**Hand-over after the visit: 2.5 inch camera quadcopter**

The customer sells to freestyle pilots who fly through video goggles. He wants a small 2.5 inch FPV quadcopter, built to order, about 200 a year. It sits in the middle of the market: cost matters, but his buyers will pay for something that survives crashes and can be repaired.

What he needs:

- Under 250 g ready to fly, because of the registration limit. That includes the pack: four cells, 14.8 V, 750 mAh, 68 g, about 60 x 30 x 20 mm, XT30 plug.
- Cruising for 0.12 h, about seven minutes, on that pack, and static thrust of at least 2.5 times the flying weight.
- It travels with propellers fitted, without the pack, in a case pocket of 200 x 200 x 75 mm.
- The pilot sets the camera anywhere from level to 30 degrees up between flights.
- A 50 N knock on any outer corner or on the nose must leave nothing bent. It will also land on its back: assume ten times its flying weight on whatever touches first.
- The owner must be able to change one broken corner of the frame with hand tools and no soldering.

Owners repair from common spares, so these sizes are fixed:

- propellers 63.5 mm, three blades, 1.5 mm pilot and two M2 screws 5 mm apart
- motors on four M2 screws on a 9 mm circle
- flight boards on a 20 x 20 mm pattern
- video unit on a 25.5 x 25.5 mm pattern, 6 W, needs air
- camera 20 mm wide over its side mounts, M2

It flies outdoors in dry weather, summer heat included, and lands on grass and concrete.

The maker is a small drone workshop that assembles by hand. It cannot work carbon-fibre laminate or print flexible plastics, and 200 a year will not pay for moulds.

**Design reasoning**

## What the crashes and the scales ask

Places are in mm from the centre of the flight boards: x sideways, y rearwards, z up from the ground.

The budget is 174 g dry plus the 68 g pack: 242 g, or 2.37 N. Hover takes 0.59 N a rotor. The thrust target is 5.9 N, or 1.48 N a rotor.

Flight loads hardly matter to the frame. The 50 N corner knock sizes the arms and the plates that hold them. A landing on its back puts 24 N on the highest point.

## Where everything sits

| Choice | Taken | Alternative | Why it loses |
|---|---|---|---|
| Frame | four arms clamped between two plates | one-piece cross | one bent corner scraps the whole cross |
| Pack | on the top plate | under the belly | a 20 mm pack would hang 18 mm below the guards' feet and take every landing |
| Video unit | own bay behind the boards | on top of the boards | it is 6.8 mm tall before mounts; 5 mm is free there |
| Front motors | x = ±55 | ±51, like the rear | blade tips would pass the camera cage at 0.5 mm; at 55 they have about 4 mm |
| Arm thickness | 3 mm | 2 mm | about 500 MPa in the corner knock, the yield of 7075-T6 |

The rear motors stay at x = ±51, where the tips clear the receiver tray by about 4 mm. Front and rear axes are 78 mm apart, so neighbouring discs have 14.6 mm between them.

From the ground up: bottom plate at 2 to 4 mm, arms to 7, middle plate to 9, top plate at 30 to 32, grip pad to 34. With propellers, the aircraft measures 174 x 170 x 67 mm.

## Arms that take the knock

The worst case is a front arm hit at the end of its guard, 52.5 mm outside the plates. The arm is 7.9 mm wide there: 50 x 52.5 / (7.9 x 3² / 6) = 222 MPa. At the post hole, with 5.9 mm of net width and no help from the plates, it would be 321 MPa. 7075-T6 yields near 500 MPa; 6061, near 275, would leave no margin at that hole.

Each arm has two screws 9 mm apart. The four roots butt on each other in the centre, so they also locate each other by shape. Turned over, one arm serves the opposite side, so two shapes make four corners.

The plate lugs see about 250 MPa in the same knock. Carbon would be lighter and would spring back, but the shop cannot work it.

## Four direct drives

All four axes are alike: a bought 1404 motor, 3,850 rpm/V, with the propeller on its bell.

- **Needed:** 1.48 N through a 63.5 mm disc takes 20 W ideally, so about 41 W at half efficiency. At an estimated 47,000 rpm under load that is 8.3 mN m.
- **Given:** 2.48 mN m/A, so 12.4 mN m steadily at 5 A and 24.8 mN m at the 10 A peak.
- **Reducer:** none. The unloaded speed, 3,850 x 14.8 = 57,000 rpm, suits the propeller directly.
- **Bearings:** two of 2 x 5 x 2 mm, 6.2 mm between centres, in the motor.
- **Structure:** 1.48 N at the motor gives 1.48 x 43.7 / (5.9 x 3² / 6) = 7 MPa at the arm's post hole.

Four motors at peak draw 40 A, which is the plug's burst rating; it carries 30 A steadily.

## A camera that tilts and a nose that gives

The camera hangs between the cheeks of a printed cage on two M2 screws. Tightening them squeezes the cheeks on its side mounts, and friction holds the angle. The cage floor stops it at level and two ledges stop it at 35 degrees. The top plate is forked, because the tilted camera rises through its level.

The cage slides down over the two nose posts. A brace under each prong of the fork caps it and doubles the prong.

## Pieces, materials and processes

| Pieces | Material | Process | What it asks of the shape |
|---|---|---|---|
| Three plates, two braces (2 mm), four arms (3 mm) | aluminium 7075-T6, black anodised | milled from sheet | inside corners of 1.7 mm or more, for a 3 mm cutter |
| Eight posts | aluminium 7075-T6 | turned from round or hexagon bar | M2 from both ends |
| Six cup washers | aluminium 6061-T6 | turned | 90 degree seat |
| Four video spacers | acetal | turned | plain tube |
| Four arm guards, cage, mast, receiver tray | PETG | filament printing | flexing parts lie along the layers |
| Grip pad | CR rubber, 2 mm | laser-cut | flat outline |
| Speed and flight controller | FR4 | etched and reflowed | 20 x 20 mm holes |

PETG hardly stretches. Crush pips, slit rings and a sprung finger therefore do the gripping.

Bought: motors, propellers, camera, video unit, receiver, antennas, strap, silicone bushes, press nuts, screws and connectors.

## Wires kept out of the blades

Three leads a motor run in a sleeve on top of the arm, pass outside the posts and reach the speed controller's edge from below. The battery leads climb the front left post, are tied to it and arch back over the top plate. The tie takes the plug's pull and, by estimate, keeps the leads about 5 mm from the blade tips. One coaxial cable runs from the video unit over the boards to the camera, another up the mast.

## Building it and changing a corner

1. Press the nuts into the middle plate and fit the board screws, whose heads lie in the arm layer.
2. Add arms, bottom plate and posts, then guards and motors.
3. Solder the capacitor and battery leads to the speed controller on the bench. Fit it, then solder the motor leads.
4. Add flight controller, video unit, tray, mast, cage and camera.
5. Close with braces and top plate. Propellers go on last.

To change an arm, cut its cable tie and undo its four motor screws and the ten screws under the bottom plate. The plate and the arm drop away downwards. All fourteen screws take the same 1.3 mm key, and the motor stays soldered. The price is that all four arms come loose together.

## Against the brief

| Target | Verdict |
|---|---|
| Under 250 g | to be tested: 242 g by budget, but the metal frame may bring it to an estimated 248 g |
| Seven minutes | to be tested: 0.75 Ah x 0.8 / 5 A = 0.12 h, 7.2 min |
| Thrust 2.5 times weight | to be tested: estimate 1.9 N a rotor, 3.2 times |
| Pocket 200 x 200 x 75 mm | met: 174 x 170 x 67 mm |
| Tilt 0 to 30 degrees | met: 0 to 35 |
| 50 N knock | to be tested: arms at up to 321 MPa and lugs at 250 MPa stay below yield; the printed cage and guards are unproven, and the tilted camera stands exposed until the cage reaches further forward |
| Landing on its back | to be tested: about 14 MPa in the antenna stem |
| Corner change | met: one key, side cutters and a new tie |
| Fixed interfaces | met: 63.5 mm three-blade propellers, 1.5 mm pilot, two M2 at 5 mm; motors on four M2 at 9 mm; boards 20 x 20 mm; video unit 25.5 x 25.5 mm; camera 20 mm, M2 |
| Air for the 6 W video unit | to be tested: a 12 x 26 mm window lies under it, but its temperature in summer heat has still to be worked out |
| Middle price | not costed |

Trade-offs I accept:

- Past yield, metal arms stay bent, and PETG cushions less than a flexible print would.
- Screw heads under the belly clear flat ground by only 0.7 mm.
- Motors and boards are open to dust and wet.
- There is no fuse or switch. The plug isolates the aircraft.

Still open: at 35 degrees the lower edge of the camera bezel stands about 4 mm ahead of the cage, and at 30 degrees about 3 mm, so the 50 N nose knock can land on the camera. The cage must reach further forward to cover it.

One weakness I do not accept: the speed controller relies on the propellers' draught and on short bursts, and 40 A held in hot, still air would overheat it. Its firmware must therefore read the temperature sensor in the board's processor and cut the current back as the board warms, from 10 A a motor at 80 °C to 5 A at 100 °C. That isn't in the model yet: the firmware watches only the shunt and the pack's voltage. The thrust target takes 8.3 / 2.48 = 3.3 A, so it stays within reach on a hot board. Before release this limit must be tried in summer heat; full-throttle climbs may get shorter.

design.py (build123d, millimetres) builds the pieces and their assembly, and ends with product, the parts list, where each made piece names the folder of its shop programs. Part 1 of 2:

FILE: design.py
"""2.5 inch freestyle FPV quadcopter. The nose points to -y, the aircraft's left to +x."""

from math import acos, atan2, cos, degrees, hypot, radians, sin, sqrt, tan

from build123d import *


# ---- Layout: places are (x, y) on the left side, mirrored to the right ----
FRONT_MOTOR, REAR_MOTOR = (55, -39), (51, 39)
NOSE_POST, FRONT_POST, REAR_POST, TAIL_POST = (17.5, -50.5), (14.5, -22.5), (14.5, 22.5), (9.7, 62.7)
STACK_PITCH = 20  # 20 x 20 flight stack standard
VIDEO_PITCH, VIDEO_Y = 25.5, 43  # 25.5 x 25.5 video unit standard
SIDES = (-1, 1)
STACK_HOLES = [(i * STACK_PITCH / 2, j * STACK_PITCH / 2) for j in SIDES for i in SIDES]
VIDEO_HOLES = [(i * VIDEO_PITCH / 2, VIDEO_Y + j * VIDEO_PITCH / 2) for j in SIDES for i in SIDES]

# ---- Decks ----
PLATE_T, ARM_T, PAD_T = 2, 3, 2
BOTTOM_Z, TOP_Z = 2, 30
ARM_Z = BOTTOM_Z + PLATE_T
MIDDLE_Z = ARM_Z + ARM_T
DECK_Z = MIDDLE_Z + PLATE_T
BRACE_Z = TOP_Z - PLATE_T
ROOF_Z = TOP_Z + PLATE_T
M2, M2_CLEAR, M2_PITCH = 2, 2.2, 0.4
LUG_R, NOSE_LUG_R, TAIL_LUG_R = 4.3, 3.5, 3.2
ARM_BOLT_STEP = 9  # from the post to the arm's inner screw
STRAP_WAIST = 16.5
KEY_HOLE_D = 3  # lets a key reach the stack screws

# Outlines run anticlockwise round circles (x, y, r); a negative r is a hollow curve.
FORK = [(5.6, -41.3, -4), (*NOSE_POST, NOSE_LUG_R), (25.3, -32, -10), (*FRONT_POST, LUG_R)]
TOP_OUTLINE = [*FORK, (STRAP_WAIST + 5, -14, -5), (STRAP_WAIST + 5, 14, -5), (*REAR_POST, LUG_R), (27, 38.5, -15), (*TAIL_POST, TAIL_LUG_R), (2.5, 62, -3.5)]
BRACE_OUTLINE = [*FORK[1:], (13.2, -44.5, 3.5)]  # a strip under each prong
WAIST = [(*FRONT_POST, LUG_R), (23, -8, -10), (23, 8, -10), (*REAR_POST, LUG_R)]
MIDDLE_OUTLINE = [(0, -34, -10), *WAIST, (*VIDEO_HOLES[1], 3.4), (25, 43, -14), (*VIDEO_HOLES[3], 3.2), (*TAIL_POST, TAIL_LUG_R), (0, 68, -7)]
BOTTOM_OUTLINE = [(13.5, -53.3, 3), (*NOSE_POST, 3.8), (25, -34, -10.5), *WAIST, (0, 34, -10)]
NOSE_WINDOW = [(3.4, -28.6, 2.2), (6, -28, 3), (6.8, -24.8, 2.2), (3.4, -24.8, 2.2)]
TAIL_WINDOW = [(1, 48, 2.4), (1.8, 52, 2.4)]
TAIL_SLOT = [(7.2, 36, 1.7), (7.9, 44.5, 1.7)]
PAD_OUTLINE = [(4.5, -15, 5), (25, 0, -18), (4, 13, 5.5), (11.5, 25, -5.5), (3.5, 36, 6.3)]
PAD_WINDOWS = [[(0, -13, 2), (0, -7.5, 4)], [(0, 10, 4), (0, 16, 2.5)], [(0, 32.5, 4), (0, 36, 2.2)]]
CENTRE_WINDOW = [(3, -3, 3), (3, 3, 3)]
BAY_WINDOW = [(0, 36, 6), (0, 50, 6)]  # cools the video unit
CHIN_WINDOW = [(5, -45, 3), (2.5, -33, 3)]

# ---- Arms, from the motor's axis outward along x ----
ARM_PAD_R = 7.3
# The rear left root, in the frame's coordinates: it butts on its neighbours at x = 0 and y = 0, so that the four lock each other
ARM_ROOT = [(3, 18.6, 3), (1, 1, 1), (6, 1, 1), (10, 12.1, -3)]
ARM_NECK, ARM_HORN, ARM_NOTCH = (-18, 33.3, -30), (8.6, 5.6, 1.8), (10.8, 0, -4)
MOTOR_PCD, MOTOR_CLIP_HOLE = 9, 4.5  # four M2 on a 9 mm circle: the 14xx motor standard

# ---- Posts and washers ----
ROUND_POST_D, HEX_POST_AF, POST_CHAMFER = 3.5, 5, 0.2
POST_THREAD, POST_BORE, POST_BORE_DEPTH = 6.5, 1.6, 8
NOSE_POST_L, FRONT_POST_L, REAR_POST_L = BRACE_Z - ARM_Z, BRACE_Z - DECK_Z, TOP_Z - DECK_Z
WASHER_D, WASHER_T, WASHER_SINK, WASHER_SEAT_D, CSK_D = 6.3, 1.4, 1, 6.5, 4.5
PRESS_NUT_HOLE, PRESS_NUT_D, PRESS_NUT_L, PRESS_FLANGE_D, PRESS_FLANGE_T = 3.1, 3.18, 1.6, 4.4, 1.5
NUT_AF, NUT_T = 4, 1.6
SPACER_D, SPACER_L = 4, 3

# ---- Seats in the prints ----
LEAD_IN, SEAT_PLAY, BARB, BARB_LAND, BARB_W, SLIT = 0.4, 0.2, 0.45, 0.5, 2, 0.8
CATCH_W, CATCH_DEPTH = 1.5, 0.5  # the groove that a barb drops into
GRIP = 0.04  # a sprung ring or a crush pip is this much tight, on each side
SLEEVE_BORE, PIP_R, PIP_INSET = 3.8, 1, 2

# ---- Arm guard, in the arm's coordinates ----
GUARD_TOP, GUARD_LOBE_Z, GUARD_PLAY = 8, 2.4, 0.25
GUARD_BACK, GUARD_FOOT_W, GUARD_FOOT_END, GUARD_FOOT_BLEND = -0.8, 15.8, 2.8, 1.8
GUARD_OUTLINE = [(GUARD_BACK + 0.5, 8.7, 0.5), (9.6, 7.9, 3.5), (13, 0, -4.4)]
GUARD_MOUTH_R = 6.6
GUARD_FLOOR_T, FLANGE_D, FLANGE_T = 2, 4.7, 0.4  # a flanged head at 0.08 N m bears on the print with 16 MPa

# ---- 1404 motor, from its mounting face up ----
KV, VOLTS, PEAK_AMPS, TORQUE_PER_AMP = 3850, 14.8, 10, 0.00248
BELL_D, BELL_Z, BELL_BAND, BELL_TOP, BELL_HUB_D, BELL_HUB_T = 17.9, 3.7, 6.6, 12.2, 7.6, 2.3
SPOKE_PAIRS, SPOKE_SKEW, SPOKE_L, BELL_SPOKE_W, BELL_RIM_D = 3, 17, 6.5, 1.1, 16.8  # evenly spaced at the rim, the spokes meet in pairs at the hub
FLUX_OD, FLUX_ID, MAGNET_ID, POLES = 17.2, 16.2, 14.4, 12
STATOR_D, STATOR_T, STATOR_Z, SLOTS, TOOTH_W, YOKE_D, SHOE_T = 14, 4, 4.4, 9, 1.3, 7.4, 0.5
TUBE_D, TUBE_TOP, BASE_BOSS_D, BASE_T = 6, 9.2, 3.6, 2.6
BEARING_BORE, BEARING_D, BEARING_T = 2, 5, 2
BEARING_Z = (1, TUBE_TOP - BEARING_T)
SHIM_T, CLIP_T, PILOT_D, PILOT_L = 0.2, 0.4, 1.5, 3.5

# ---- Propeller, 2.5 x 2 inch; T-mount standard: 1.5 pilot and two M2 at 5 mm ----
PROP_D, BLADES, HUB_D, HUB_T, PROP_SCREW_PITCH, PROP_SCREW_HOLE = 63.5, 3, 9.4, 5, 5, 2.1
HUB_FOOT_D, BLADE_CAMBER, BLADE_NOSE = 8.2, 0.04, 0.2
AEROFOIL = {0: 0.5, 0.25: 1, 0.6: 0.8, 1: 0.35}  # share of the full thickness along the chord
# Blade stations: radius, leading edge ahead, trailing edge behind, their heights, thickness.
BLADE = [(3.4, 1.6, -1.8, 4.2, 1.2, 1.4), (6, 3.2, -3.7, 4.6, 0.7, 1.15), (9, 4.4, -5, 4.8, 0.3, 0.95), (12, 4.9, -5.3, 4.7, 0.2, 0.85),
         (15, 4.9, -4.6, 4.5, 0.3, 0.8), (18, 4.6, -3.5, 4.2, 0.7, 0.7), (21, 4.2, -2.9, 3.8, 1, 0.6), (24, 3.6, -2.6, 3.3, 1.2, 0.55),
         (27, 2.9, -2.5, 2.9, 1.3, 0.5), (29.6, 1.9, -2.4, 2.6, 1.4, 0.4), (PROP_D / 2 - 0.1, 0.4, -2.1, 2.2, 1.5, 0.3)]
# Rotors: name, side, motor, post, angle of the first blade, sense (1 is anticlockwise from above).
ROTORS = [("front right", -1, FRONT_MOTOR, FRONT_POST, 289, -1), ("rear right", -1, REAR_MOTOR, REAR_POST, 65, 1),
          ("rear left", 1, REAR_MOTOR, REAR_POST, 313, -1), ("front left", 1, FRONT_MOTOR, FRONT_POST, 285, 1)]

# ---- Camera and cage ----
PIVOT_Y, PIVOT_Z, TILT, TILT_MAX = -40, 23.5, 15, 35
CAMERA_W, CAMERA_SPAN, LENS_DROP, CAMERA_FRONT = 14, 20, 7.5, 16.3  # 20 mm between cheeks: the micro camera standard
BEZEL_W, BEZEL_H, BEZEL_CLIP_H, BEZEL_T, WING_FRONT = 14.4, 16.8, 20, 3, 1.5
CLIP_W, CLIP_SLOT_R, CLIP_SLOT_W = 9, 9, 0.4  # the filter's two clips, each with a curved slot
CHEEK_X, CAGE_STEP_Y, CAGE_FLOOR_Y = 15.5, -56.5, -50
FIELD_X, FIELD_R = CHEEK_X - 0.4, 8.2
CAGE_FLOOR_Z = PIVOT_Z - LENS_DROP - BEZEL_CLIP_H / 2
CAGE_SIDE = [(-60, 5, 3), (-41.5, 4, 2), (-38.5, 15, 2), (PIVOT_Y, PIVOT_Z, 4.5), (-54.3, 25, 3)]
# Cage storeys: height, front corner, flank, radius of the column round the post.
CAGE_PLAN = [(1.5, (6, -62.6), (13.4, -59.8), 3.9), (5, (10.5, -64), (15, -59), 3.8), (10, (15, -64), (16.3, -58.2), 3.6),
             (18, (17, -64), (16.9, -57.8), 3.3), (28.5, (16.8, -64), (16.9, -57.2), 3)]
# Cage mouth: y, half width, floor height, corner radius.
CAGE_MOUTH = [(-65, 15.3, 4.6, 10), (-56, 14.8, CAGE_FLOOR_Z - 0.1, 7), (-51, 13.2, CAGE_FLOOR_Z, 4.5), (-45.5, CAMERA_SPAN / 2 + 0.3, CAGE_FLOOR_Z, 2)]
FLOOR_GROOVES, GROOVE_PITCH, GROOVE_W, GROOVE_DEPTH, FLOOR_EDGE_R = 6, 1.3, 0.5, 0.3, 25

# ---- Antenna mast, from the middle plate between the tail posts ----
MAST_LEAN, MAST_FOOT, SLEEVE_D, BRIDGE_Z = 30, (11.9, REAR_POST_L), 6, 13.5
STEM_D, STEM_BORE, CUP_D, CUP_FROM, CUP_TO, CUP_FLOOR = 7.2, 3.2, 16.6, 21.6, 34, 24.5
ANTENNA_D, ANTENNA_TOP, ANTENNA_STEM_D = 13, 39.5, 2.6
ANTENNA_GROOVE, ANTENNA_GROOVE_W, CUP_PLAY, CUP_RIB_R, CUP_RIB_LEAD = 31.7, 2, 0.3, 0.5, 0.7
FINGER_W, FINGER_RAMP, FINGER_TAPER, FINGER_WAIST = 5, 30, 0.5, 29
COLLAR_D, COLLAR_H = 6.8, 3
# The stem's root flares toward both sleeves: height above the posts, the flare's (x, y, r), the radius at the stem.
MAST_ROOT = [(-0.5, (5.6, 5.2, 1.7), 4), (1.4, (3.4, 8.6, 2), 3.9), (4, (1.7, 12, 2.4), 3.75), (8.5, (0.3, 16, 3), 3.4)]
DIPOLE_Y, DIPOLE_Z, DIPOLE_D, DIPOLE_SPAN, DIPOLE_RISE, DIPOLE_CLIP_D, DIPOLE_MOUTH = 3.7, 5.6, 1.7, 54, 10, 4, 1.5

# ---- Receiver tray, from the rear posts ----
TRAY_Z, TRAY_RING_D, TRAY_RING_T, TRAY_FLOOR_Z, TRAY_H = 20.5, 9, 3.3, 2.6, 5.8
TRAY_W, TRAY_L, TRAY_FLOOR_T, TRAY_POCKET, TRAY_POCKET_Y = 28, 22, 1, (22, 13), 13.5
TRAY_RAMP, RECEIVER = 45, (18, 11, 3.2)
TRAY_SPRING_T, TRAY_SPRING_R, TRAY_BARB_W = 1, 0.5, 1.4  # each ring's free arm: wall, radius at its ends, pad on the post's front flat
POST_CATCH = TRAY_Z + TRAY_RING_T / 2 - DECK_Z  # height of the rear post's groove

# ---- Battery leads: they climb round the front left post, and are tied to it well clear of the propeller ----
BATTERY_LEAD_D, LEAD_CLIMB = 2.9, 45
LEAD_TIE_Z, LEAD_TIE_OFFSET = 19.5, 4.2
LEAD_TIE_LOOP = [(2.5, -LEAD_TIE_OFFSET, BATTERY_LEAD_D / 2), (3.2, 0, 0.5), (1.9, HEX_POST_AF / 2 - 0.5, 0.5)]

# ---- Boards ----
BOARD_T, BUSH_HOLE, BUSH_D, BUSH_SHORT, BUSH_LONG = 1.6, 3, 4.4, 1.8, 3
BUSH_L = BUSH_SHORT + BOARD_T + BUSH_LONG
STACK_Z = DECK_Z + PRESS_FLANGE_T
ESC_Z, FC_Z = STACK_Z + BUSH_SHORT, STACK_Z + BUSH_L + BUSH_LONG
VIDEO_Z = DECK_Z + SPACER_L + BUSH_LONG
ESC_OUTLINE = [(3, -21.5, 1.5), (5.8, -18.8, -1.2), (9.5, -16.6, 1), (11.8, -14.6, -1), (13, -10.8, 2.8),
               (13, 10.8, 2.8), (11.8, 14.6, -1), (9, 18, 1)]  # both ends
FC_OUTLINE = [(10.3, -10.3, 3.2), (10.3, 10.3, 3.2), (10.4, 14.6, -1), (8.4, 16.2, 1)]
PHASE_X, PHASE_PITCH, PHASE_HOLE = 14.2, 3.5, 1.2
BATTERY_PAD, BATTERY_HOLE = (6, -15), 2.3
CAP_Y, CAP_D, CAP_L, CAP_LEAD_PITCH, CAP_LEAD_D, CAP_HOLE, CAP_TAIL = -19, 8, 12, 3.5, 0.6, 0.8, 0.6  # it stands on the speed controller, vent up
ESC_SOCKET_Y, FC_SOCKET_Y, VIDEO_SOCKET_X, RADIO_SOCKET_X = 15.7, 14, -3.9, 4.9  # JST-SH, 1 mm pitch
# The socket under the flight controller stands ahead of the speed controller's, so that the bushes have 1.7 mm to give
FC_LINK_Y, LINK_LOOP_R = 8.5, 2.3
SOCKET_MOUTH, SOCKET_L, SOCKET_HALF_H, PLUG_NOSE, PLUG_NOSE_H, PLUG_GRIP, PLUG_TIGHT = 2.6, 4.25, 1.45, 2.4, 1.6, 1.8, 0.04
STACK_WAYS, VIDEO_WAYS, RADIO_WAYS = 8, 6, 4
VIDEO_WIRES = ["red", "black", "white", "grey"]  # from contact 1 on, at +x; the digital video plug standard: supply, ground, TX, RX, signal ground, S.Bus
USB_X = 9.8  # USB-C socket on the left edge
VIDEO_SIZE, SHIELD_SIZE, SHIELD_ABOVE, SHIELD_BELOW = 30, 24, 3, 2.2
PLUG_SIZE, PLUG_AT = (10.2, 13.7, 5.2), (3, 15)  # XT30

# ---- Motor leads ----
LEAD_D, LEAD_PITCH, LOOM_W, LOOM_H, LOOM_FROM, LOOM_TO = 1.3, 1.4, 5.6, 2.5, 8, 29
CUFF_L, CUFF_T = 3.5, 0.3  # the sleeve is doubled at the motor
TIE_AT, TIE_W, TIE_T, TIE_HALF, TIE_HEAD = 14.5, 2.5, 0.8, 3.7, (4.4, 4.4, 3.4)
ARM_TIE_LOOP = [(TIE_HALF - 0.1, 0.1, 0.1), (TIE_HALF - 0.1, ARM_T + 0.1, 0.1), ((LOOM_W - LOOM_H) / 2, ARM_T + LOOM_H / 2, LOOM_H / 2)]

# ---- Battery strap: each step is a straight, then a bend (angle, radius of the middle line) ----
# Its webbing is loop-faced; the free end folds round the buckle and hooks onto it
STRAP_W, STRAP_T, FOLD_R, BUCKLE_WIRE, BUCKLE_PLAY = 20, 1, 1.5, 1.8, 0.4
STRAP_START, STRAP_HEADING = (-5.55, 28.38), 189
SLOPE_L, CROWN_R, CROWN_ANGLE, CROWN_L, TAIL_L = 14.2, 55, 28, 2.6, 10.5
STRAP_STEPS = [(11.9, -189, FOLD_R), (33.8, 62, 7), (5.6, 45, 19), (2.2, 94, 7), (CROWN_L, CROWN_ANGLE, CROWN_R),
               (SLOPE_L, -180, FOLD_R), (SLOPE_L, -CROWN_ANGLE, CROWN_R + 2 * FOLD_R), (CROWN_L + 3, 0, 0)]
HOOK_T, HOOK_W = 2 * FOLD_R - STRAP_T, STRAP_W - 1
TAB_END_R, SEAM_INSET, SEAM_W, SEAM_DEPTH = 9, 2.4, 0.2, 0.3

UP = (Align.CENTER, Align.CENTER, Align.MIN)
DOWN = (Align.CENTER, Align.CENTER, Align.MAX)


def pair(x, y):
    return [(side * x, y) for side in SIDES]


def flipped(circles):
    return [(-x, y, r) for x, y, r in reversed(circles)]


def both_sides(half):
    """The left half of an outline, completed across x = 0."""
    return [*half, *(c for c in flipped(half) if c[0])]


def both_edges(half):
    """The +y half of an outline, given from root to tip, completed across y = 0."""
    return [*((x, -y, r) for x, y, r in half), *(c for c in reversed(half) if c[1])]


def belt(circles):
    """The face inside a belt of tangents and arcs that runs round the circles."""
    ahead = [*circles[1:], circles[0]]
    leave = [atan2(b[1] - a[1], b[0] - a[0]) - acos((a[2] - b[2]) / hypot(b[0] - a[0], b[1] - a[1])) for a, b in zip(circles, ahead)]
    on = lambda c, angle: Vector(c[0] + c[2] * cos(angle), c[1] + c[2] * sin(angle))
    edges = []
    for k, (here, there) in enumerate(zip(circles, ahead)):
        meet = leave[k - 1]
        wrap = (leave[k] - meet) % radians(360) - radians(360) * (here[2] < 0)
        edges.append(Edge.make_three_point_arc(on(here, meet), on(here, meet + wrap / 2), on(here, leave[k])))
        edges.append(Edge.make_line(on(here, leave[k]), on(there, leave[k])))
    return Face(Wire(edges))


def ring(outside, inside, height, z=0):
    with BuildPart() as part:
        with BuildSketch(Plane.XY.offset(z)):
            Circle(outside / 2)
            Circle(inside / 2, mode=Mode.SUBTRACT)
        extrude(amount=height)
    return part.part


def reach(motor, post):
    return hypot(motor[0] - post[0], motor[1] - post[1])


def arm_place(side, motor, post):
    return Location((side * motor[0], motor[1], 0), degrees(atan2(motor[1] - post[1], side * (motor[0] - post[0]))))


POST_HOLES = [*pair(*FRONT_POST), *pair(*REAR_POST)]
ARM_BOLTS = [tuple((arm_place(s, m, p) * Pos(-reach(m, p) - ARM_BOLT_STEP, 0)).position)[:2] for _, s, m, p, *_ in ROTORS]
MOTOR_HOLES = [(i * MOTOR_PCD / sqrt(8), j * MOTOR_PCD / sqrt(8)) for j in SIDES for i in SIDES]
INNER_MOTOR_HOLES, OUTER_MOTOR_HOLES = MOTOR_HOLES[::2], MOTOR_HOLES[1::2]
PHASE_PADS = [(side * PHASE_X, (k - 2.5) * PHASE_PITCH) for side in SIDES for k in range(6)]


# ---- Frame ----

def make_top_plate():
    with BuildPart() as plate:
        with BuildSketch():
            add(belt(both_sides(TOP_OUTLINE)))
            for window in (NOSE_WINDOW, flipped(NOSE_WINDOW), TAIL_SLOT, flipped(TAIL_SLOT), both_sides(TAIL_WINDOW), *PAD_WINDOWS):
                add(belt(window), mode=Mode.SUBTRACT)
        extrude(amount=PLATE_T)
        with Locations(Plane.XY.offset(PLATE_T)):
            with Locations(*pair(*NOSE_POST), *pair(*TAIL_POST)):
                Hole(M2_CLEAR / 2)
            with Locations(*POST_HOLES):
                CounterBoreHole(M2_CLEAR / 2, WASHER_SEAT_D / 2, WASHER_SINK)
    return plate.part


def make_camera_brace():
    with BuildPart() as plate:
        with BuildSketch():
            add(belt(BRACE_OUTLINE))
        extrude(amount=PLATE_T)
        with Locations(NOSE_POST, FRONT_POST):
            Hole(M2_CLEAR / 2)
    return plate.part


def make_middle_plate():
    with BuildPart() as plate:
        with BuildSketch():
            add(belt(both_sides(MIDDLE_OUTLINE)))
            for window in (both_sides(CENTRE_WINDOW), BAY_WINDOW):
                add(belt(window), mode=Mode.SUBTRACT)
        extrude(amount=PLATE_T)
        with Locations(*POST_HOLES, *pair(*TAIL_POST)):
            Hole(M2_CLEAR / 2)
        with Locations(*ARM_BOLTS, *STACK_HOLES, *VIDEO_HOLES):
            Hole(PRESS_NUT_HOLE / 2)
    return plate.part


def make_bottom_plate():
    with BuildPart() as plate:
        with BuildSketch():
            add(belt(both_sides(BOTTOM_OUTLINE)))
            for window in (CENTRE_WINDOW, CHIN_WINDOW):
                add(belt(both_sides(window)), mode=Mode.SUBTRACT)
        extrude(amount=PLATE_T)
        with Locations(*POST_HOLES, *pair(*NOSE_POST), *ARM_BOLTS):
            Hole(M2_CLEAR / 2)
        with Locations(*STACK_HOLES):
            Hole(KEY_HOLE_D / 2)
    return plate.part


def arm(motor, post):
    """It lies this way up at the rear left and the front right, and turned over at the other two corners."""
    length, to_arm = reach(motor, post), arm_place(1, *((x, abs(y)) for x, y in (motor, post))).inverse()
    root = [(*tuple((to_arm * Pos(x, y)).position)[:2], r) for x, y, r in ARM_ROOT]
    with BuildPart() as part:
        with BuildSketch():
            edge = [ARM_NECK, (0, 0, ARM_PAD_R), ARM_HORN]
            add(belt([*root, *((x, -y, r) for x, y, r in edge), ARM_NOTCH, *reversed(edge)]))
        extrude(amount=ARM_T)
        with Locations((-length - ARM_BOLT_STEP, 0), (-length, 0), *MOTOR_HOLES):
            Hole(M2_CLEAR / 2)
        Hole(MOTOR_CLIP_HOLE / 2)
    return part.part


def make_front_arm():
    return arm(FRONT_MOTOR, FRONT_POST)


def make_rear_arm():
    return arm(REAR_MOTOR, REAR_POST)


def post(length, hexagon):
    flat = (HEX_POST_AF if hexagon else ROUND_POST_D) / 2
    with BuildPart() as part:
        with BuildSketch():
            RegularPolygon(flat, 6, major_radius=False) if hexagon else Circle(flat)
        extrude(amount=length)
        with BuildSketch(Plane.XZ):
            land, rise = flat - POST_CHAMFER, 1
            Polygon((0, 0), (land, 0), (land + rise, rise), (land + rise, length - rise), (land, length), (0, length), align=None)
        revolve(axis=Axis.Z, mode=Mode.INTERSECT)
        with Locations(Pos(0, 0, length), Rot(180, 0, 0)):
            CounterBoreHole(POST_BORE / 2, M2 / 2, POST_THREAD, POST_BORE_DEPTH)
    return part.part


def make_nose_post():
    return post(NOSE_POST_L, False)


def make_tail_post():
    return post(REAR_POST_L, False)


def make_front_post():
    return post(FRONT_POST_L, True)


def make_rear_post():
    with BuildPart() as part:
        add(post(REAR_POST_L, True))
        add(ring(2 * HEX_POST_AF, HEX_POST_AF - 2 * CATCH_DEPTH, CATCH_W, POST_CATCH - CATCH_W / 2), mode=Mode.SUBTRACT)
    return part.part


def make_cup_washer():
    with BuildPart() as washer:
        Cylinder(WASHER_D / 2, WASHER_T, align=UP)
        chamfer(washer.edges().group_by(Axis.Z)[-1], POST_CHAMFER)
        with Locations((0, 0, WASHER_T)):
            CounterSinkHole(M2_CLEAR / 2, CSK_D / 2, counter_sink_angle=90)
    return washer.part


def make_video_spacer():
    with BuildPart() as spacer:
        Cylinder(SPACER_D / 2, SPACER_L, align=UP)
        chamfer(spacer.edges().group_by(Axis.Z)[-1], POST_CHAMFER)
        Hole(M2_CLEAR / 2)
    return spacer.part


def make_grip_pad():
    with BuildPart() as pad:
        with BuildSketch():
            add(belt(both_sides(PAD_OUTLINE)))
            for window in PAD_WINDOWS:
                add(belt(window), mode=Mode.SUBTRACT)
        extrude(amount=PAD_T)
    return pad.part


# ---- Prints ----

def barb(face, ramp, width=BARB_W):
    """A ridge on the +x side of a seat, ramped both ways, for the groove in what stands at x = face."""
    crest, root = face - BARB, face + 2 * SEAT_PLAY
    foot = BARB_LAND / 2 + (root - crest) / tan(radians(ramp))
    with BuildPart() as ridge:
        with BuildSketch(Plane.XZ):
            Polygon((crest, BARB_LAND / 2), (crest, -BARB_LAND / 2), (root, -foot), (root, foot), align=None)
        extrude(amount=width / 2, both=True)
    return ridge.part


def sleeve_bore(length):
    """The hole for a round post: a lead-in below, and near each end three crush pips that take up its play."""
    with BuildPart() as bore:
        Cylinder(SLEEVE_BORE / 2, length, align=UP)
        Cone(SLEEVE_BORE / 2 + LEAD_IN, SLEEVE_BORE / 2, LEAD_IN, align=UP)
        with Locations((0, 0, PIP_INSET), (0, 0, length - PIP_INSET)):
            with PolarLocations(ROUND_POST_D / 2 - GRIP + PIP_R, 3, 90):
                Sphere(PIP_R, mode=Mode.SUBTRACT)
    return bore.part


def make_arm_guard():
    with BuildPart() as guard:
        with BuildSketch(Plane.XY.offset(GUARD_LOBE_Z)):
            add(belt(both_edges(GUARD_OUTLINE)))
        extrude(amount=GUARD_TOP - GUARD_LOBE_Z)
        outer_edges = lambda level: guard.edges().group_by(Axis.Z)[level].filter_by(lambda e: e.center().X > GUARD_BACK + 0.01)
        fillet(outer_edges(-1), 0.4)
        fillet(outer_edges(0), 0.4)
        with BuildSketch(Plane.XZ) as foot:
            blend, under = GUARD_FOOT_END + 2 * GUARD_FOOT_BLEND, GUARD_LOBE_Z
            Polygon((GUARD_BACK, 0), (GUARD_FOOT_END, 0), (GUARD_FOOT_END, under), (blend, under), (blend, ARM_Z), (GUARD_BACK, ARM_Z), align=None)
            fillet(foot.vertices().sort_by_distance((GUARD_FOOT_END, under))[0], GUARD_FOOT_BLEND)
        extrude(amount=GUARD_FOOT_W / 2, both=True)
        with Locations(*[(x, y, ARM_Z) for x, y in OUTER_MOTOR_HOLES]):
            Cylinder(FLANGE_D / 2 + 0.5, GUARD_FLOOR_T, align=DOWN)
        # The arm's horns slide into a pocket under the lip
        horn_x, horn_y, horn_r = ARM_HORN
        with BuildSketch(Plane.XY.offset(ARM_Z)):
            add(belt(both_edges([(-horn_x, horn_y, horn_r + GUARD_PLAY), (horn_x, horn_y, horn_r + GUARD_PLAY), (*ARM_NOTCH[:2], ARM_NOTCH[2] + GUARD_PLAY)])))
        extrude(amount=ARM_T + GUARD_PLAY, mode=Mode.SUBTRACT)
        with BuildSketch(Plane.XY.offset(ARM_Z)):
            Rectangle(GUARD_MOUTH_R, 2 * GUARD_MOUTH_R, align=(Align.MAX, Align.CENTER))
            Circle(GUARD_MOUTH_R)
        extrude(amount=GUARD_TOP, mode=Mode.SUBTRACT)
        with Locations(Rot(180, 0, 0)):
            with Locations(*OUTER_MOTOR_HOLES):
                CounterBoreHole(M2_CLEAR / 2 + 0.1, FLANGE_D / 2 + SEAT_PLAY, ARM_Z - GUARD_FLOOR_T)
    return guard.part


def cage_storey(z, corner, flank, column_r):
    """The cage's outline at one height: a cheek, a column round the post, and a flank that runs into the chin."""
    on_column = lambda angle: Vector(*NOSE_POST) + Vector(column_r, 0).rotate(Axis.Z, angle)
    root, back = (CHEEK_X, NOSE_POST[1] + column_r + 1.5), (CHEEK_X, PIVOT_Y + 6)
    with BuildSketch(Plane.XY.offset(z)) as storey:
        with BuildLine():
            Spline(corner, flank, on_column(-55), tangents=[Vector(flank) - Vector(corner), Vector(0, 1).rotate(Axis.Z, -55)])
            ThreePointArc(on_column(-55), on_column(15), on_column(75))
            TangentArc(on_column(75), root, tangent=Vector(0, 1).rotate(Axis.Z, 75))
            Line(root, back)
            mirror(about=Plane.YZ)
            Line(*pair(*corner))
            Line(*pair(*back))
        make_face()
    return storey.sketch


def camera_place(tilt):
    return Pos(0, PIVOT_Y, PIVOT_Z) * Rot(-tilt, 0, 0)


def make_camera_cage():
    storeys, bore = [cage_storey(*row) for row in CAGE_PLAN], sleeve_bore(NOSE_POST_L)
    with BuildPart() as cage:
        loft(storeys)
        with BuildSketch(Plane.YZ):
            add(belt(CAGE_SIDE))
        extrude(amount=2 * CHEEK_X, both=True, mode=Mode.INTERSECT)
        for y, half, floor, radius in CAGE_MOUTH:
            with BuildSketch(Plane.XZ.offset(-y)):
                with Locations((0, floor)):
                    RectangleRounded(2 * half, 2 * TOP_Z, radius, align=(Align.CENTER, Align.MIN))
        loft(mode=Mode.SUBTRACT)
        # Room for the camera between the cheeks, behind the floor's curved edge
        with BuildSketch():
            with Locations((0, CAGE_FLOOR_Y - FLOOR_EDGE_R / 5)):
                Rectangle(CAMERA_SPAN, FLOOR_EDGE_R, align=(Align.CENTER, Align.MIN))
            with Locations((0, CAGE_FLOOR_Y - FLOOR_EDGE_R)):
                Circle(FLOOR_EDGE_R, mode=Mode.SUBTRACT)
        extrude(amount=TOP_Z, mode=Mode.SUBTRACT)
        with BuildSketch(Plane.XY.offset(CAGE_FLOOR_Z - GROOVE_DEPTH)):
            with Locations((0, CAGE_FLOOR_Y - FLOOR_EDGE_R)):
                for k in range(1, FLOOR_GROOVES + 1):
                    Circle(FLOOR_EDGE_R - k * GROOVE_PITCH + GROOVE_W)
                    Circle(FLOOR_EDGE_R - k * GROOVE_PITCH, mode=Mode.SUBTRACT)
            with Locations((0, CAGE_FLOOR_Y)):
                Rectangle(CAMERA_W, FLOOR_EDGE_R, mode=Mode.INTERSECT)
        extrude(amount=PLATE_T, mode=Mode.SUBTRACT)
        # The chin laps over the edge of the bottom plate
        with Locations((0, CAGE_STEP_Y, ARM_Z)):
            Box(4 * CHEEK_X, TOP_Z, ARM_Z, align=(Align.CENTER, Align.MIN, Align.MAX), mode=Mode.SUBTRACT)
        # Ledges that stop the camera's wings at full tilt
        with Locations(camera_place(TILT_MAX)):
            with Locations(*[(side * (CAMERA_SPAN / 2 + 0.5), -WING_FRONT, -LENS_DROP) for side in SIDES]):
                Box(5.6, 2.4, 4, align=(Align.CENTER, Align.MAX, Align.CENTER))
        with Locations(*[(x, y, ARM_Z) for x, y in pair(*NOSE_POST)]):
            add(bore, mode=Mode.SUBTRACT)
        # A shallow round field about each camera screw
        for side in SIDES:
            with BuildSketch(Plane.YZ.offset(side * FIELD_X)):
                with Locations((PIVOT_Y, PIVOT_Z)):
                    Circle(FIELD_R)
                    with Locations((-WASHER_SEAT_D / 2 - 1.5, 0)):
                        Rectangle(2 * FIELD_R, 2 * FIELD_R, align=(Align.MAX, Align.CENTER), mode=Mode.SUBTRACT)
            extrude(amount=side * PLATE_T, mode=Mode.SUBTRACT)
        with Locations(*[Pos(side * FIELD_X, PIVOT_Y, PIVOT_Z) * Rot(0, side * 90, 0) for side in SIDES]):
            CounterBoreHole(M2_CLEAR / 2 + 0.1, WASHER_SEAT_D / 2, WASHER_SINK, CHEEK_X)
    return cage.part


MAST_AXIS = Pos(0, *MAST_FOOT) * Rot(-MAST_LEAN, 0, 0)


def make_antenna_mast():
    x, height, ridge, bore = TAIL_POST[0], REAR_POST_L, barb(ANTENNA_D / 2, FINGER_RAMP), sleeve_bore(REAR_POST_L)
    with BuildPart() as mast:
        # Deck: a web from both sleeves back to the stem
        for z, aft, radius in ((BRIDGE_Z, MAST_FOOT[0] - (height - BRIDGE_Z) * tan(radians(MAST_LEAN)), STEM_D / 2), (height, MAST_FOOT[0], STEM_D / 2 + 0.5)):
            with BuildSketch(Plane.XY.offset(z)):
                add(belt([(-x, 0, SLEEVE_D / 2 - 0.3), (0, -22, -21), (x, 0, SLEEVE_D / 2 - 0.3), (0, aft, radius)]))
        loft()
        with Locations(*pair(x, 0)):
            Cylinder(SLEEVE_D / 2, height, align=UP)
        with Locations(*[Pos(side * x, 0, DIPOLE_Z) * way for side in SIDES for way in (Rot(), Rot(180, 0, 0))]):
            Cone(COLLAR_D / 2, SLEEVE_D / 2, COLLAR_H / 2, align=UP)
        for z, flare, radius in MAST_ROOT:
            with BuildSketch(Plane.XY.offset(height + z)):
                add(belt(both_sides([flare, (0, MAST_FOOT[0] + z * tan(radians(MAST_LEAN)), radius)])))
        loft()
        with BuildSketch(Plane(MAST_AXIS * Plane.XZ.location)) as section:
            Polygon((0, 0), (STEM_D / 2, 0), (STEM_D / 2, CUP_FROM - 1), (CUP_D / 2, CUP_FROM + 1), (CUP_D / 2, CUP_TO), (0, CUP_TO), align=None)
            fillet(section.vertices().filter_by(lambda v: v.X > 1 and v.Y > 1), 1.75)
        revolve(axis=Axis(MAST_AXIS))
        with Locations(MAST_AXIS * Pos(0, 0, CUP_TO)):
            CounterBoreHole(STEM_BORE / 2, ANTENNA_D / 2 + CUP_PLAY, CUP_TO - CUP_FLOOR, 2 * CUP_TO)
        # Two slits in the cup's back free a finger, whose barb holds the antenna against two ribs
        with BuildSketch(Plane(MAST_AXIS * Pos(0, 0, CUP_FLOOR))):
            with Locations(*pair((FINGER_W + SLIT) / 2, CUP_D / 2)):
                Rectangle(SLIT, CUP_D / 2)
        extrude(amount=CUP_TO - CUP_FLOOR, mode=Mode.SUBTRACT)
        # The finger tapers on its inside up to the barb, so that it bends evenly
        with BuildSketch(Plane(MAST_AXIS * Plane.YZ.location)):
            wall = ANTENNA_D / 2 + CUP_PLAY
            Polygon((wall - SLIT, CUP_FLOOR), (wall, CUP_FLOOR), (wall + FINGER_TAPER, FINGER_WAIST), (wall - SLIT, FINGER_WAIST + FINGER_TAPER + SLIT), align=None)
        extrude(amount=(FINGER_W + SLIT) / 2, both=True, mode=Mode.SUBTRACT)
        with Locations(MAST_AXIS * Pos(0, 0, ANTENNA_GROOVE) * Rot(0, 0, 90)):
            add(ridge)
        with Locations(MAST_AXIS * Pos(0, 0, CUP_TO - CUP_RIB_LEAD)):
            with PolarLocations(ANTENNA_D / 2 + CUP_RIB_R, 2, 210, 240):
                Cylinder(CUP_RIB_R, CUP_TO - CUP_RIB_LEAD - CUP_FLOOR, align=DOWN)
                Cone(CUP_RIB_R, CUP_RIB_R / 4, CUP_RIB_LEAD - 0.1, align=UP)
        # Two clips take the receiver's dipole
        with BuildSketch(Plane.YZ):
            with Locations((DIPOLE_Y, DIPOLE_Z)):
                Circle(DIPOLE_CLIP_D / 2)
        extrude(amount=x + 0.4, both=True)
        with Locations((0, DIPOLE_Y, DIPOLE_Z)):
            Box(x, 2 * DIPOLE_CLIP_D, 2 * DIPOLE_CLIP_D, mode=Mode.SUBTRACT)
        with BuildSketch(Plane.YZ):
            with Locations((DIPOLE_Y, DIPOLE_Z)):
                Circle(DIPOLE_D / 2)
                Rectangle(DIPOLE_CLIP_D, DIPOLE_MOUTH, align=(Align.MIN, Align.CENTER))
                with Locations((DIPOLE_CLIP_D / 2, 0)):
                    RegularPolygon(DIPOLE_CLIP_D / 2, 3, rotation=60)
        extrude(amount=2 * x, both=True, mode=Mode.SUBTRACT)
        with Locations(*pair(x, 0)):
            add(bore, mode=Mode.SUBTRACT)
    return mast.part


def make_receiver_tray():
    x, barb_x, ridge = REAR_POST[0], REAR_POST[0] - TRAY_BARB_W / 2, barb(HEX_POST_AF / 2, TRAY_RAMP, TRAY_BARB_W)
    with BuildPart() as tray:
        with BuildSketch(Plane.YZ) as side:
            Polygon((0, 0), (TRAY_RING_D / 2, 0), (TRAY_RING_D / 2 + 1.5, TRAY_FLOOR_Z), (TRAY_L, TRAY_FLOOR_Z), (TRAY_L, TRAY_H), (0, TRAY_H), align=None)
            fillet(side.vertices().filter_by(lambda v: abs(v.Y - TRAY_FLOOR_Z) < 0.01).sort_by(Axis.X)[0], 3)
        extrude(amount=TRAY_W / 2, both=True)
        with BuildSketch():
            with Locations((0, TRAY_L)):
                RectangleRounded(TRAY_W, 2 * TRAY_L, 1.5, align=(Align.CENTER, Align.MAX))
            RectangleRounded(2 * x - TRAY_RING_D, TRAY_RING_D - 3, 2, mode=Mode.SUBTRACT)
        extrude(amount=TRAY_H, mode=Mode.INTERSECT)
        with Locations(*pair(x, 0)):
            Cylinder(TRAY_RING_D / 2, TRAY_RING_T, align=UP)
        with BuildSketch(Plane.XY.offset(TRAY_FLOOR_Z + TRAY_FLOOR_T)):
            with Locations((0, TRAY_POCKET_Y)):
                RectangleRounded(*TRAY_POCKET, 1)
                Rectangle(RECEIVER[1] / 2, TRAY_L)  # wires out at the front, coaxial cable at the back
        extrude(amount=TRAY_H, mode=Mode.SUBTRACT)
        # Each ring is slit on its inner side: it grips the post's flats, and springs a barb into its groove
        with BuildSketch():
            with Locations(*pair(x, 0)):
                RegularPolygon(HEX_POST_AF / 2 - GRIP, 6, major_radius=False)
            with Locations((0, SLIT / 2)):
                Rectangle(2 * x, SLIT)
        extrude(amount=TRAY_H, mode=Mode.SUBTRACT)
        with BuildSketch():
            with Locations(*pair(x, 0)):
                RegularPolygon(HEX_POST_AF / 2 + SEAT_PLAY, 6, major_radius=False)
        extrude(amount=2 * LEAD_IN, taper=30, mode=Mode.SUBTRACT)
        # The ring's free arm is a thin spring: only the pad under its barb touches the post
        with BuildSketch() as relief:
            with Locations(*pair(x, 0)):
                Circle(TRAY_RING_D / 2 - TRAY_SPRING_T)
            with Locations((0, SLIT)):
                Rectangle(2 * x, TRAY_RING_D, align=(Align.CENTER, Align.MIN), mode=Mode.SUBTRACT)
            with Locations(*pair(barb_x, GRIP - HEX_POST_AF / 2)):
                Rectangle(TRAY_BARB_W, TRAY_RING_D, align=(Align.CENTER, Align.MAX), mode=Mode.SUBTRACT)
            fillet(relief.vertices().filter_by(lambda v: abs(v.Y) > TRAY_RING_D / 2 - TRAY_SPRING_T - 0.01), TRAY_SPRING_R)
        extrude(amount=TRAY_H, mode=Mode.SUBTRACT)
        with Locations(*[Location((side * barb_x, 0, TRAY_RING_T / 2), -90) for side in SIDES]):
            add(ridge)
    return tray.part


# ---- The bought propellers ----

def blade_skin(hand, side, radius, lead, trail, lead_z, trail_z, thickness):
    """From leading to trailing edge: the upper skin (side 1), the lower (-1) or the camber line (0)."""
    chord, points = hypot(lead - trail, lead_z - trail_z), []
    for t, full in AEROFOIL.items():
        middle = lead_z + (trail_z - lead_z) * t + 4 * BLADE_CAMBER * chord * t * (1 - t)
        points.append(Vector(radius, hand * (lead + (trail - lead) * t), middle + side * thickness * full / 2))
    return Edge.make_spline(points, parameters=list(AEROFOIL))


def blade_section(hand, *station):
    """A thin cambered aerofoil: round at the nose, fine at the trailing edge."""
    upper, camber, lower = (blade_skin(hand, side, *station) for side in (1, 0, -1))
    nose = Vector(0, hand * BLADE_NOSE * station[-1], 0)
    trailing, leading = Edge.make_line(upper @ 1, lower @ 1), Edge.make_three_point_arc(lower @ 0, camber @ 0 + nose, upper @ 0)
    return Face(Wire([upper, trailing, lower, leading]))


def propeller(hand):
    with BuildPart() as prop:
        blade = loft([blade_section(hand, *row) for row in BLADE], mode=Mode.PRIVATE)
        Cone(HUB_FOOT_D / 2, HUB_D / 2, HUB_T, align=UP)
        with PolarLocations(0, BLADES):
            add(blade)
        Hole(PILOT_D / 2)
        with Locations((0, -PROP_SCREW_PITCH / 2), (0, PROP_SCREW_PITCH / 2)):
            Hole(PROP_SCREW_HOLE / 2)
    return prop.part


def make_anticlockwise_propeller():
    return propeller(1)


def make_clockwise_propeller():
    return propeller(-1)


# ---- The bought strap, part by part ----

def walk(point, heading, steps):
    """Start, heading, end of the straight, middle and end of the bend, and the bend's centre for each step."""
    point, legs = Vector(point), []
    for length, angle, radius in steps:
        way = Vector(1, 0).rotate(Axis.Z, heading)
        knee = point + way * length
        centre = knee + way.rotate(Axis.Z, 90 if angle > 0 else -90) * radius
        middle, end = (centre + (knee - centre).rotate(Axis.Z, angle * part) for part in (0.5, 1))
        legs.append((point, heading, knee, middle, end, centre))
        point, heading = end, heading + angle
    return legs


def aside(point, heading, distance):
    return point + Vector(0, distance).rotate(Axis.Z, heading)


def ribbon(point, heading, steps, thickness):
    """The edge view of a band whose middle line takes these steps."""
    legs, edges = walk(point, heading, steps), []
    for half in (-thickness / 2, thickness / 2):
        for (start, way, knee, middle, end, _), (_, angle, _) in zip(legs, steps):
            edges.append(Edge.make_line(aside(start, way, half), aside(knee, way, half)))
            if angle:
                edges.append(Edge.make_three_point_arc(aside(knee, way, half), aside(middle, way + angle / 2, half), aside(end, way + angle, half)))
    for tip, way in ((legs[0][0], heading), (legs[-1][2], legs[-1][1])):
        edges.append(Edge.make_line(aside(tip, way, -thickness / 2), aside(tip, way, thickness / 2)))
    return Face(Wire(edges))


STRAP_LEGS = walk(STRAP_START, STRAP_HEADING, STRAP_STEPS)
BUCKLE_BARS = [STRAP_LEGS[0][5], STRAP_LEGS[5][5]]
BUCKLE_PITCH = (BUCKLE_BARS[1] - BUCKLE_BARS[0]).length
BUCKLE_L = STRAP_W + 2 * BUCKLE_PLAY - 2
RETURN_POINT, RETURN_HEADING = STRAP_LEGS[6][:2]
HOOK_START = aside(RETURN_POINT + Vector(2, 0).rotate(Axis.Z, RETURN_HEADING), RETURN_HEADING, -FOLD_R)
HOOK_STEPS = [(SLOPE_L - 2, -CROWN_ANGLE, CROWN_R + FOLD_R), (CROWN_L, 0, 0)]
TAB_START = aside(RETURN_POINT + Vector(1, 0).rotate(Axis.Z, RETURN_HEADING), RETURN_HEADING, STRAP_T)
TAB_STEPS = [(SLOPE_L - 1, -CROWN_ANGLE, CROWN_R + 2 * FOLD_R + STRAP_T), (TAIL_L, 0, 0)]


def make_strap():
    with BuildPart() as strap:
        with BuildSketch(Plane.XZ):
            add(ribbon(STRAP_START, STRAP_HEADING, STRAP_STEPS, STRAP_T))
        extrude(amount=STRAP_W / 2, both=True)
    return strap.part


def make_hook_tape():
    with BuildPart() as tape:
        with BuildSketch(Plane.XZ):
            add(ribbon(HOOK_START, RETURN_HEADING, HOOK_STEPS, HOOK_T))
        extrude(amount=HOOK_W / 2, both=True)
    return tape.part


def make_strap_tab():
    _, heading, tip, *_ = walk(TAB_START, RETURN_HEADING, TAB_STEPS)[-1]
    skin = aside(tip, heading, STRAP_T / 2)
    end = Plane((skin.X, 0, skin.Y), x_dir=(cos(radians(heading)), 0, sin(radians(heading))), z_dir=(-sin(radians(heading)), 0, cos(radians(heading))))
    rise = (STRAP_T - SEAM_DEPTH) / 2
    (slope, angle, radius), _ = TAB_STEPS
    seam_start = aside(TAB_START + Vector(SEAM_INSET, 0).rotate(Axis.Z, RETURN_HEADING), RETURN_HEADING, rise)
    seam_steps = [(slope - SEAM_INSET, angle, radius + rise), (TAIL_L - TAB_END_R, 0, 0)]
    with BuildPart() as tab:
        with BuildSketch(Plane.XZ):
            add(ribbon(TAB_START, RETURN_HEADING, TAB_STEPS, STRAP_T))
        extrude(amount=STRAP_W / 2, both=True)
        with BuildSketch(end):
            Rectangle(2 * TAB_END_R, STRAP_W)
            RectangleRounded(3 * TAB_END_R, STRAP_W, TAB_END_R, align=(Align.MAX, Align.CENTER), mode=Mode.SUBTRACT)
        extrude(amount=-STRAP_T, mode=Mode.SUBTRACT)
        # The seam runs across the square end, along both edges and round the other end
        with BuildSketch(Plane.XZ):
            add(ribbon(seam_start, RETURN_HEADING, [(SEAM_W, 0, 0)], SEAM_DEPTH))
        extrude(amount=STRAP_W / 2 - SEAM_INSET, both=True, mode=Mode.SUBTRACT)
        for side in SIDES:
            with BuildSketch(Plane.XZ.offset(side * (STRAP_W / 2 - SEAM_INSET))):
                add(ribbon(seam_start, RETURN_HEADING, seam_steps, SEAM_DEPTH))
            extrude(amount=SEAM_W / 2, both=True, mode=Mode.SUBTRACT)
        with BuildSketch(end):
            for inset, mode in ((SEAM_INSET - SEAM_W / 2, Mode.ADD), (SEAM_INSET + SEAM_W / 2, Mode.SUBTRACT)):
                with Locations((-inset, 0)):
                    RectangleRounded(3 * TAB_END_R, STRAP_W - 2 * inset, TAB_END_R - inset, align=(Align.MAX, Align.CENTER), mode=mode)
            Rectangle(2 * TAB_END_R, STRAP_W, mode=Mode.INTERSECT)
        extrude(amount=-SEAM_DEPTH, mode=Mode.SUBTRACT)
    return tab.part


BUCKLE_SEAM = 0.2


def make_buckle():
    half, r = BUCKLE_L / 2, BUCKLE_PITCH / 2
    with BuildPart() as buckle:
        with BuildLine():
            Line((0, BUCKLE_SEAM / 2), (0, half))
            ThreePointArc((0, half), (r, half + r), (2 * r, half))
            Line((2 * r, half), (2 * r, -half))
            ThreePointArc((2 * r, -half), (r, -half - r), (0, -half))
            Line((0, -half), (0, -BUCKLE_SEAM / 2))
        with BuildSketch(Plane.XZ.offset(-BUCKLE_SEAM / 2)):
            Circle(BUCKLE_WIRE / 2)
        sweep()
    return buckle.part

# ---- Boards, bare ----

def make_speed_controller():
    with BuildPart() as board:
        with BuildSketch():
            add(belt(both_sides(ESC_OUTLINE)))
        extrude(amount=BOARD_T)
        for places, d in ((STACK_HOLES, BUSH_HOLE), (PHASE_PADS, PHASE_HOLE),
                          (pair(*BATTERY_PAD), BATTERY_HOLE), (pair(CAP_LEAD_PITCH / 2, CAP_Y), CAP_HOLE)):
            with Locations(*places):
                Hole(d / 2)
    return board.part


def make_flight_controller():
    with BuildPart() as board:
        with BuildSketch():
            add(belt(both_sides(FC_OUTLINE)))
        extrude(amount=BOARD_T)
        with Locations(*STACK_HOLES):
            Hole(BUSH_HOLE / 2)
    return board.part


# ---- The bought motor, part by part ----

def make_motor_base():
    with BuildPart() as base:
        Cylinder(YOKE_D / 2, BASE_T, align=UP)
        with Locations(*MOTOR_HOLES):
            Cylinder(BASE_BOSS_D / 2, BASE_T, align=UP)
        Cylinder(TUBE_D / 2, TUBE_TOP, align=UP)
        Cylinder(TUBE_D / 2 + 0.3, STATOR_Z, align=UP)
        Hole(BEARING_D / 2 - 0.4)
        Cylinder(BEARING_D / 2, BEARING_Z[0] + BEARING_T, align=UP, mode=Mode.SUBTRACT)
        with Locations((0, 0, BEARING_Z[1])):
            Cylinder(BEARING_D / 2, BEARING_T, align=UP, mode=Mode.SUBTRACT)
        with Locations(*MOTOR_HOLES):
            Hole(M2 / 2)
    return base.part


def make_stator():
    with BuildPart() as stator:
        with BuildSketch(Plane.XY.offset(STATOR_Z)):
            Circle(STATOR_D / 2)
            Circle(STATOR_D / 2 - SHOE_T, mode=Mode.SUBTRACT)
            with PolarLocations(STATOR_D / 2, SLOTS, 180 / SLOTS):
                Rectangle(3 * SHOE_T, 1, mode=Mode.SUBTRACT)
            with PolarLocations(0, SLOTS):
                Rectangle(STATOR_D / 2 - SHOE_T / 2, TOOTH_W, align=(Align.MIN, Align.CENTER))
            Circle(YOKE_D / 2)
            Circle(TUBE_D / 2, mode=Mode.SUBTRACT)
        extrude(amount=STATOR_T)
    return stator.part


def make_winding():
    wire, turns = 0.7, 3
    with BuildPart() as winding:
        for turn in range(turns):
            with BuildSketch(Plane.YZ.offset(YOKE_D / 2 + 0.3 + turn * wire)):
                with Locations((0, STATOR_Z + STATOR_T / 2)):
                    build = 0.65 + 0.2 * turn
                    RectangleRounded(TOOTH_W + 2 * build, STATOR_T + 2 * build, build + 0.3)
                    Rectangle(TOOTH_W, STATOR_T, mode=Mode.SUBTRACT)
            extrude(amount=wire)
        coil = winding.part
        with PolarLocations(0, SLOTS - 1, 360 / SLOTS, 360 - 360 / SLOTS):
            add(coil)
        add(ring(YOKE_D + 2, YOKE_D + 0.8, 0.5, STATOR_Z - 0.8))  # the links from coil to coil
    return winding.part


def make_bearing_outer_ring():
    return ring(BEARING_D, BEARING_BORE + 1, BEARING_T)


def make_bearing_inner_ring():
    return ring(BEARING_BORE + 0.9, BEARING_BORE, BEARING_T)


def make_motor_bell():
    rim, under = BELL_Z + BELL_BAND, BELL_TOP - BELL_HUB_T
    with BuildPart() as bell:
        with BuildSketch(Plane.XZ):
            Polygon((BEARING_BORE / 2, TUBE_TOP), (BEARING_BORE / 2 + 0.4, TUBE_TOP), (BEARING_BORE / 2 + 0.4, under), (BELL_HUB_D / 2 + 1, under),
                    (FLUX_ID / 2, rim - 0.9), (FLUX_OD / 2, rim - 0.9), (FLUX_OD / 2, BELL_Z), (BELL_D / 2, BELL_Z), (BELL_D / 2, rim - 0.3), (BELL_D / 2 - 0.4, rim + 0.1),
                    (BELL_HUB_D / 2, BELL_TOP - 0.6), (BELL_HUB_D / 2, BELL_TOP), (BEARING_BORE / 2, BELL_TOP), align=None)
        revolve(axis=Axis.Z)
        with BuildSketch(Plane.XY.offset(rim - 1.2)) as windows:
            Circle(BELL_RIM_D / 2)
            Circle(BELL_HUB_D / 2 + 0.1, mode=Mode.SUBTRACT)
            for side in SIDES:
                with PolarLocations(BELL_RIM_D / 2, SPOKE_PAIRS, side * 90 / SPOKE_PAIRS):
                    Rectangle(2 * SPOKE_L, BELL_SPOKE_W, -side * SPOKE_SKEW, mode=Mode.SUBTRACT)
            fillet(windows.vertices(), 0.5)
        extrude(amount=BELL_BAND, mode=Mode.SUBTRACT)
        with Locations((0, -PROP_SCREW_PITCH / 2), (0, PROP_SCREW_PITCH / 2)):
            Hole(M2 / 2)
    return bell.part


def make_flux_ring():
    return ring(FLUX_OD, FLUX_ID, BELL_BAND - 0.9, BELL_Z)


def make_magnet_ring():
    """Twelve magnets on their film of adhesive."""
    with BuildPart() as magnets:
        with BuildSketch(Plane.XY.offset(STATOR_Z)):
            Circle(FLUX_ID / 2)
            Circle(MAGNET_ID / 2, mode=Mode.SUBTRACT)
            with PolarLocations(FLUX_ID / 2 - 0.15, POLES):
                Rectangle(1, 0.7, align=(Align.MAX, Align.CENTER), mode=Mode.SUBTRACT)
        extrude(amount=STATOR_T)
    return magnets.part


CLIP_Z = BEARING_Z[0] - SHIM_T - CLIP_T


def make_motor_shaft():
    with BuildPart() as shaft:
        Cylinder(BEARING_BORE / 2, BELL_TOP, align=UP)
        Cylinder(PILOT_D / 2, BELL_TOP + PILOT_L, align=UP)
        chamfer(shaft.edges().group_by(Axis.Z)[-1], 0.3)
        add(ring(BEARING_D, PILOT_D, CLIP_T, CLIP_Z), mode=Mode.SUBTRACT)
    return shaft.part


def make_motor_shim():
    return ring(BEARING_BORE + 0.9, BEARING_BORE, SHIM_T, CLIP_Z + CLIP_T)


def make_motor_clip():
    with BuildPart() as clip:
        add(ring(4, PILOT_D, CLIP_T, CLIP_Z))
        Box(4, 1.2, BASE_T, align=(Align.MIN, Align.CENTER, Align.MIN), mode=Mode.SUBTRACT)
    return clip.part


# ---- Other bought units ----

LENS_PLANE = Plane.XZ.offset(CAMERA_FRONT - BEZEL_T).shift_origin((0, BEZEL_T - CAMERA_FRONT, -LENS_DROP))
LENS_D, WING_THREAD = 10.2, 5.5


def make_camera():
    with BuildPart() as camera:
        with BuildSketch(LENS_PLANE):
            RectangleRounded(CAMERA_W, BEZEL_H + 0.6, 2)
        extrude(amount=BEZEL_T - CAMERA_FRONT - 1.5)
        with BuildSketch(Plane.YZ):
            with Locations((-1.5, 1.2)):
                RectangleRounded(8.4, 5, 1)
        extrude(amount=CAMERA_W / 2 - 0.4, both=True)
        with BuildSketch(Plane.YZ):
            Circle(3.3)
            with Locations((-WING_FRONT, 0)):
                Rectangle(4, LENS_DROP + 1.5, align=(Align.MIN, Align.MAX))
        extrude(amount=CAMERA_SPAN / 2, both=True)
        with Locations((-1.5, -5.7, 3.7)):
            Box(2.2, 5, 2, mode=Mode.SUBTRACT)
        with Locations((3, -5.7, 2.3)):
            Box(4, 1, 1.4, mode=Mode.SUBTRACT)
        with Locations(*[Pos(side * CAMERA_SPAN / 2, 0, 0) * Rot(0, side * 90, 0) for side in SIDES]):
            Cylinder(M2 / 2, WING_THREAD, align=DOWN, mode=Mode.SUBTRACT)
    return camera.part


def make_camera_bezel():
    with BuildPart() as bezel:
        with BuildSketch(LENS_PLANE) as rim:
            Rectangle(BEZEL_W, BEZEL_H + 1)
            chamfer(rim.vertices(), 2.4)
        extrude(amount=BEZEL_T - 0.5)
        with BuildSketch(LENS_PLANE):
            Circle(BEZEL_CLIP_H / 2)
            Rectangle(CLIP_W, BEZEL_CLIP_H + 1, mode=Mode.INTERSECT)
            Circle(BEZEL_H / 2, mode=Mode.SUBTRACT)
        extrude(amount=BEZEL_T)
        with BuildSketch(LENS_PLANE.offset(BEZEL_T / 2)):
            Circle(CLIP_SLOT_R + CLIP_SLOT_W)
            Circle(CLIP_SLOT_R, mode=Mode.SUBTRACT)
            Rectangle(CLIP_W - 1.5, BEZEL_CLIP_H, mode=Mode.INTERSECT)
        extrude(amount=BEZEL_T, mode=Mode.SUBTRACT)
        with BuildSketch(LENS_PLANE.offset(BEZEL_T - 1.6)):
            RectangleRounded(BEZEL_W - 2.6, BEZEL_H - 3, 1.6)
        extrude(amount=BEZEL_T, mode=Mode.SUBTRACT)
        with BuildSketch(LENS_PLANE.offset(BEZEL_T - 1.6)):
            Circle(LENS_D / 2 + 0.6)
        extrude(amount=0.6)
        with BuildSketch(LENS_PLANE):
            Circle(LENS_D / 2)
        extrude(amount=BEZEL_T, mode=Mode.SUBTRACT)
    return bezel.part


def make_camera_lens():
    with BuildPart() as lens:
        with BuildSketch(Plane(LENS_PLANE.location * Plane.XZ.location)):
            with BuildLine():
                Polyline((0, BEZEL_T - 0.2), (0, 0), (LENS_D / 2, 0), (LENS_D / 2, BEZEL_T - 1.8))
                TangentArc((0, BEZEL_T - 0.2), (LENS_D / 2, BEZEL_T - 1.8), tangent=(1, 0))
            make_face()
        revolve(axis=Axis(LENS_PLANE.origin, LENS_PLANE.z_dir))
    return lens.part


def make_video_unit():
    holes = [(x, y - VIDEO_Y) for x, y in VIDEO_HOLES]
    with BuildPart() as unit:
        with BuildSketch():
            RectangleRounded(VIDEO_SIZE + 0.4, VIDEO_SIZE + 0.4, 2.4)
        extrude(amount=BOARD_T)
        with BuildSketch(Plane.XY.offset(-SHIELD_BELOW)):
            RectangleRounded(SHIELD_SIZE, SHIELD_SIZE, 1)
            with Locations(*holes):
                Circle(BUSH_D / 2 + 1, mode=Mode.SUBTRACT)
        extrude(amount=SHIELD_BELOW + BOARD_T + SHIELD_ABOVE)
        with Locations(*[(side * (VIDEO_SIZE / 2 - 1.4), 0, BOARD_T) for side in SIDES]):
            with GridLocations(0, 2.8, 1, 7):
                Box(2, 1.7, 1.5, align=UP)
        with Locations(*[(side * (VIDEO_SIZE / 2 - 1.4), 0, 0) for side in SIDES]):
            Box(2, 18, 1.4, align=DOWN)
        # Sockets: power and serial, camera, U.FL
        with Locations((VIDEO_SOCKET_X, -SHIELD_SIZE / 2, BOARD_T)):
            Box(VIDEO_WAYS + 2, 3, 2 * SOCKET_HALF_H, align=(Align.CENTER, Align.MAX, Align.MIN))
        with Locations((VIDEO_SOCKET_X, -VIDEO_SIZE / 2, BOARD_T + SOCKET_HALF_H)):
            Box(VIDEO_WAYS + 1, 2 * PLUG_NOSE, PLUG_NOSE_H, mode=Mode.SUBTRACT)
        with Locations((RADIO_SOCKET_X, -SHIELD_SIZE / 2, BOARD_T)):
            Box(6, 3, 2, align=(Align.CENTER, Align.MAX, Align.MIN))
        with Locations((0, VIDEO_SIZE / 2 - 1.3, BOARD_T)):
            Cylinder(1.2, 2, align=UP)
        with Locations(*holes):
            Hole(BUSH_HOLE / 2)
    return unit.part


def make_video_antenna():
    with BuildPart() as antenna:
        with Locations((0, 0, CUP_FLOOR)):
            Cylinder(ANTENNA_D / 2, ANTENNA_TOP - CUP_FLOOR, align=UP)
        fillet(antenna.edges().group_by(Axis.Z)[-1], 1.4)
        with Locations((0, 0, ANTENNA_TOP)):
            with PolarLocations(ANTENNA_D / 2 + 0.3, 4, 40):
                Cylinder(0.8, ANTENNA_TOP - CUP_TO, align=DOWN, mode=Mode.SUBTRACT)
        add(ring(CUP_D, ANTENNA_D - 2 * CATCH_DEPTH, ANTENNA_GROOVE_W, ANTENNA_GROOVE - ANTENNA_GROOVE_W / 2), mode=Mode.SUBTRACT)
        Cylinder(ANTENNA_STEM_D / 2, CUP_FLOOR, align=UP)
    return antenna.part


def make_receiver():
    with BuildPart() as receiver:
        Box(*RECEIVER, align=UP)
        fillet(receiver.edges().filter_by(Axis.X), 1)
    return receiver.part
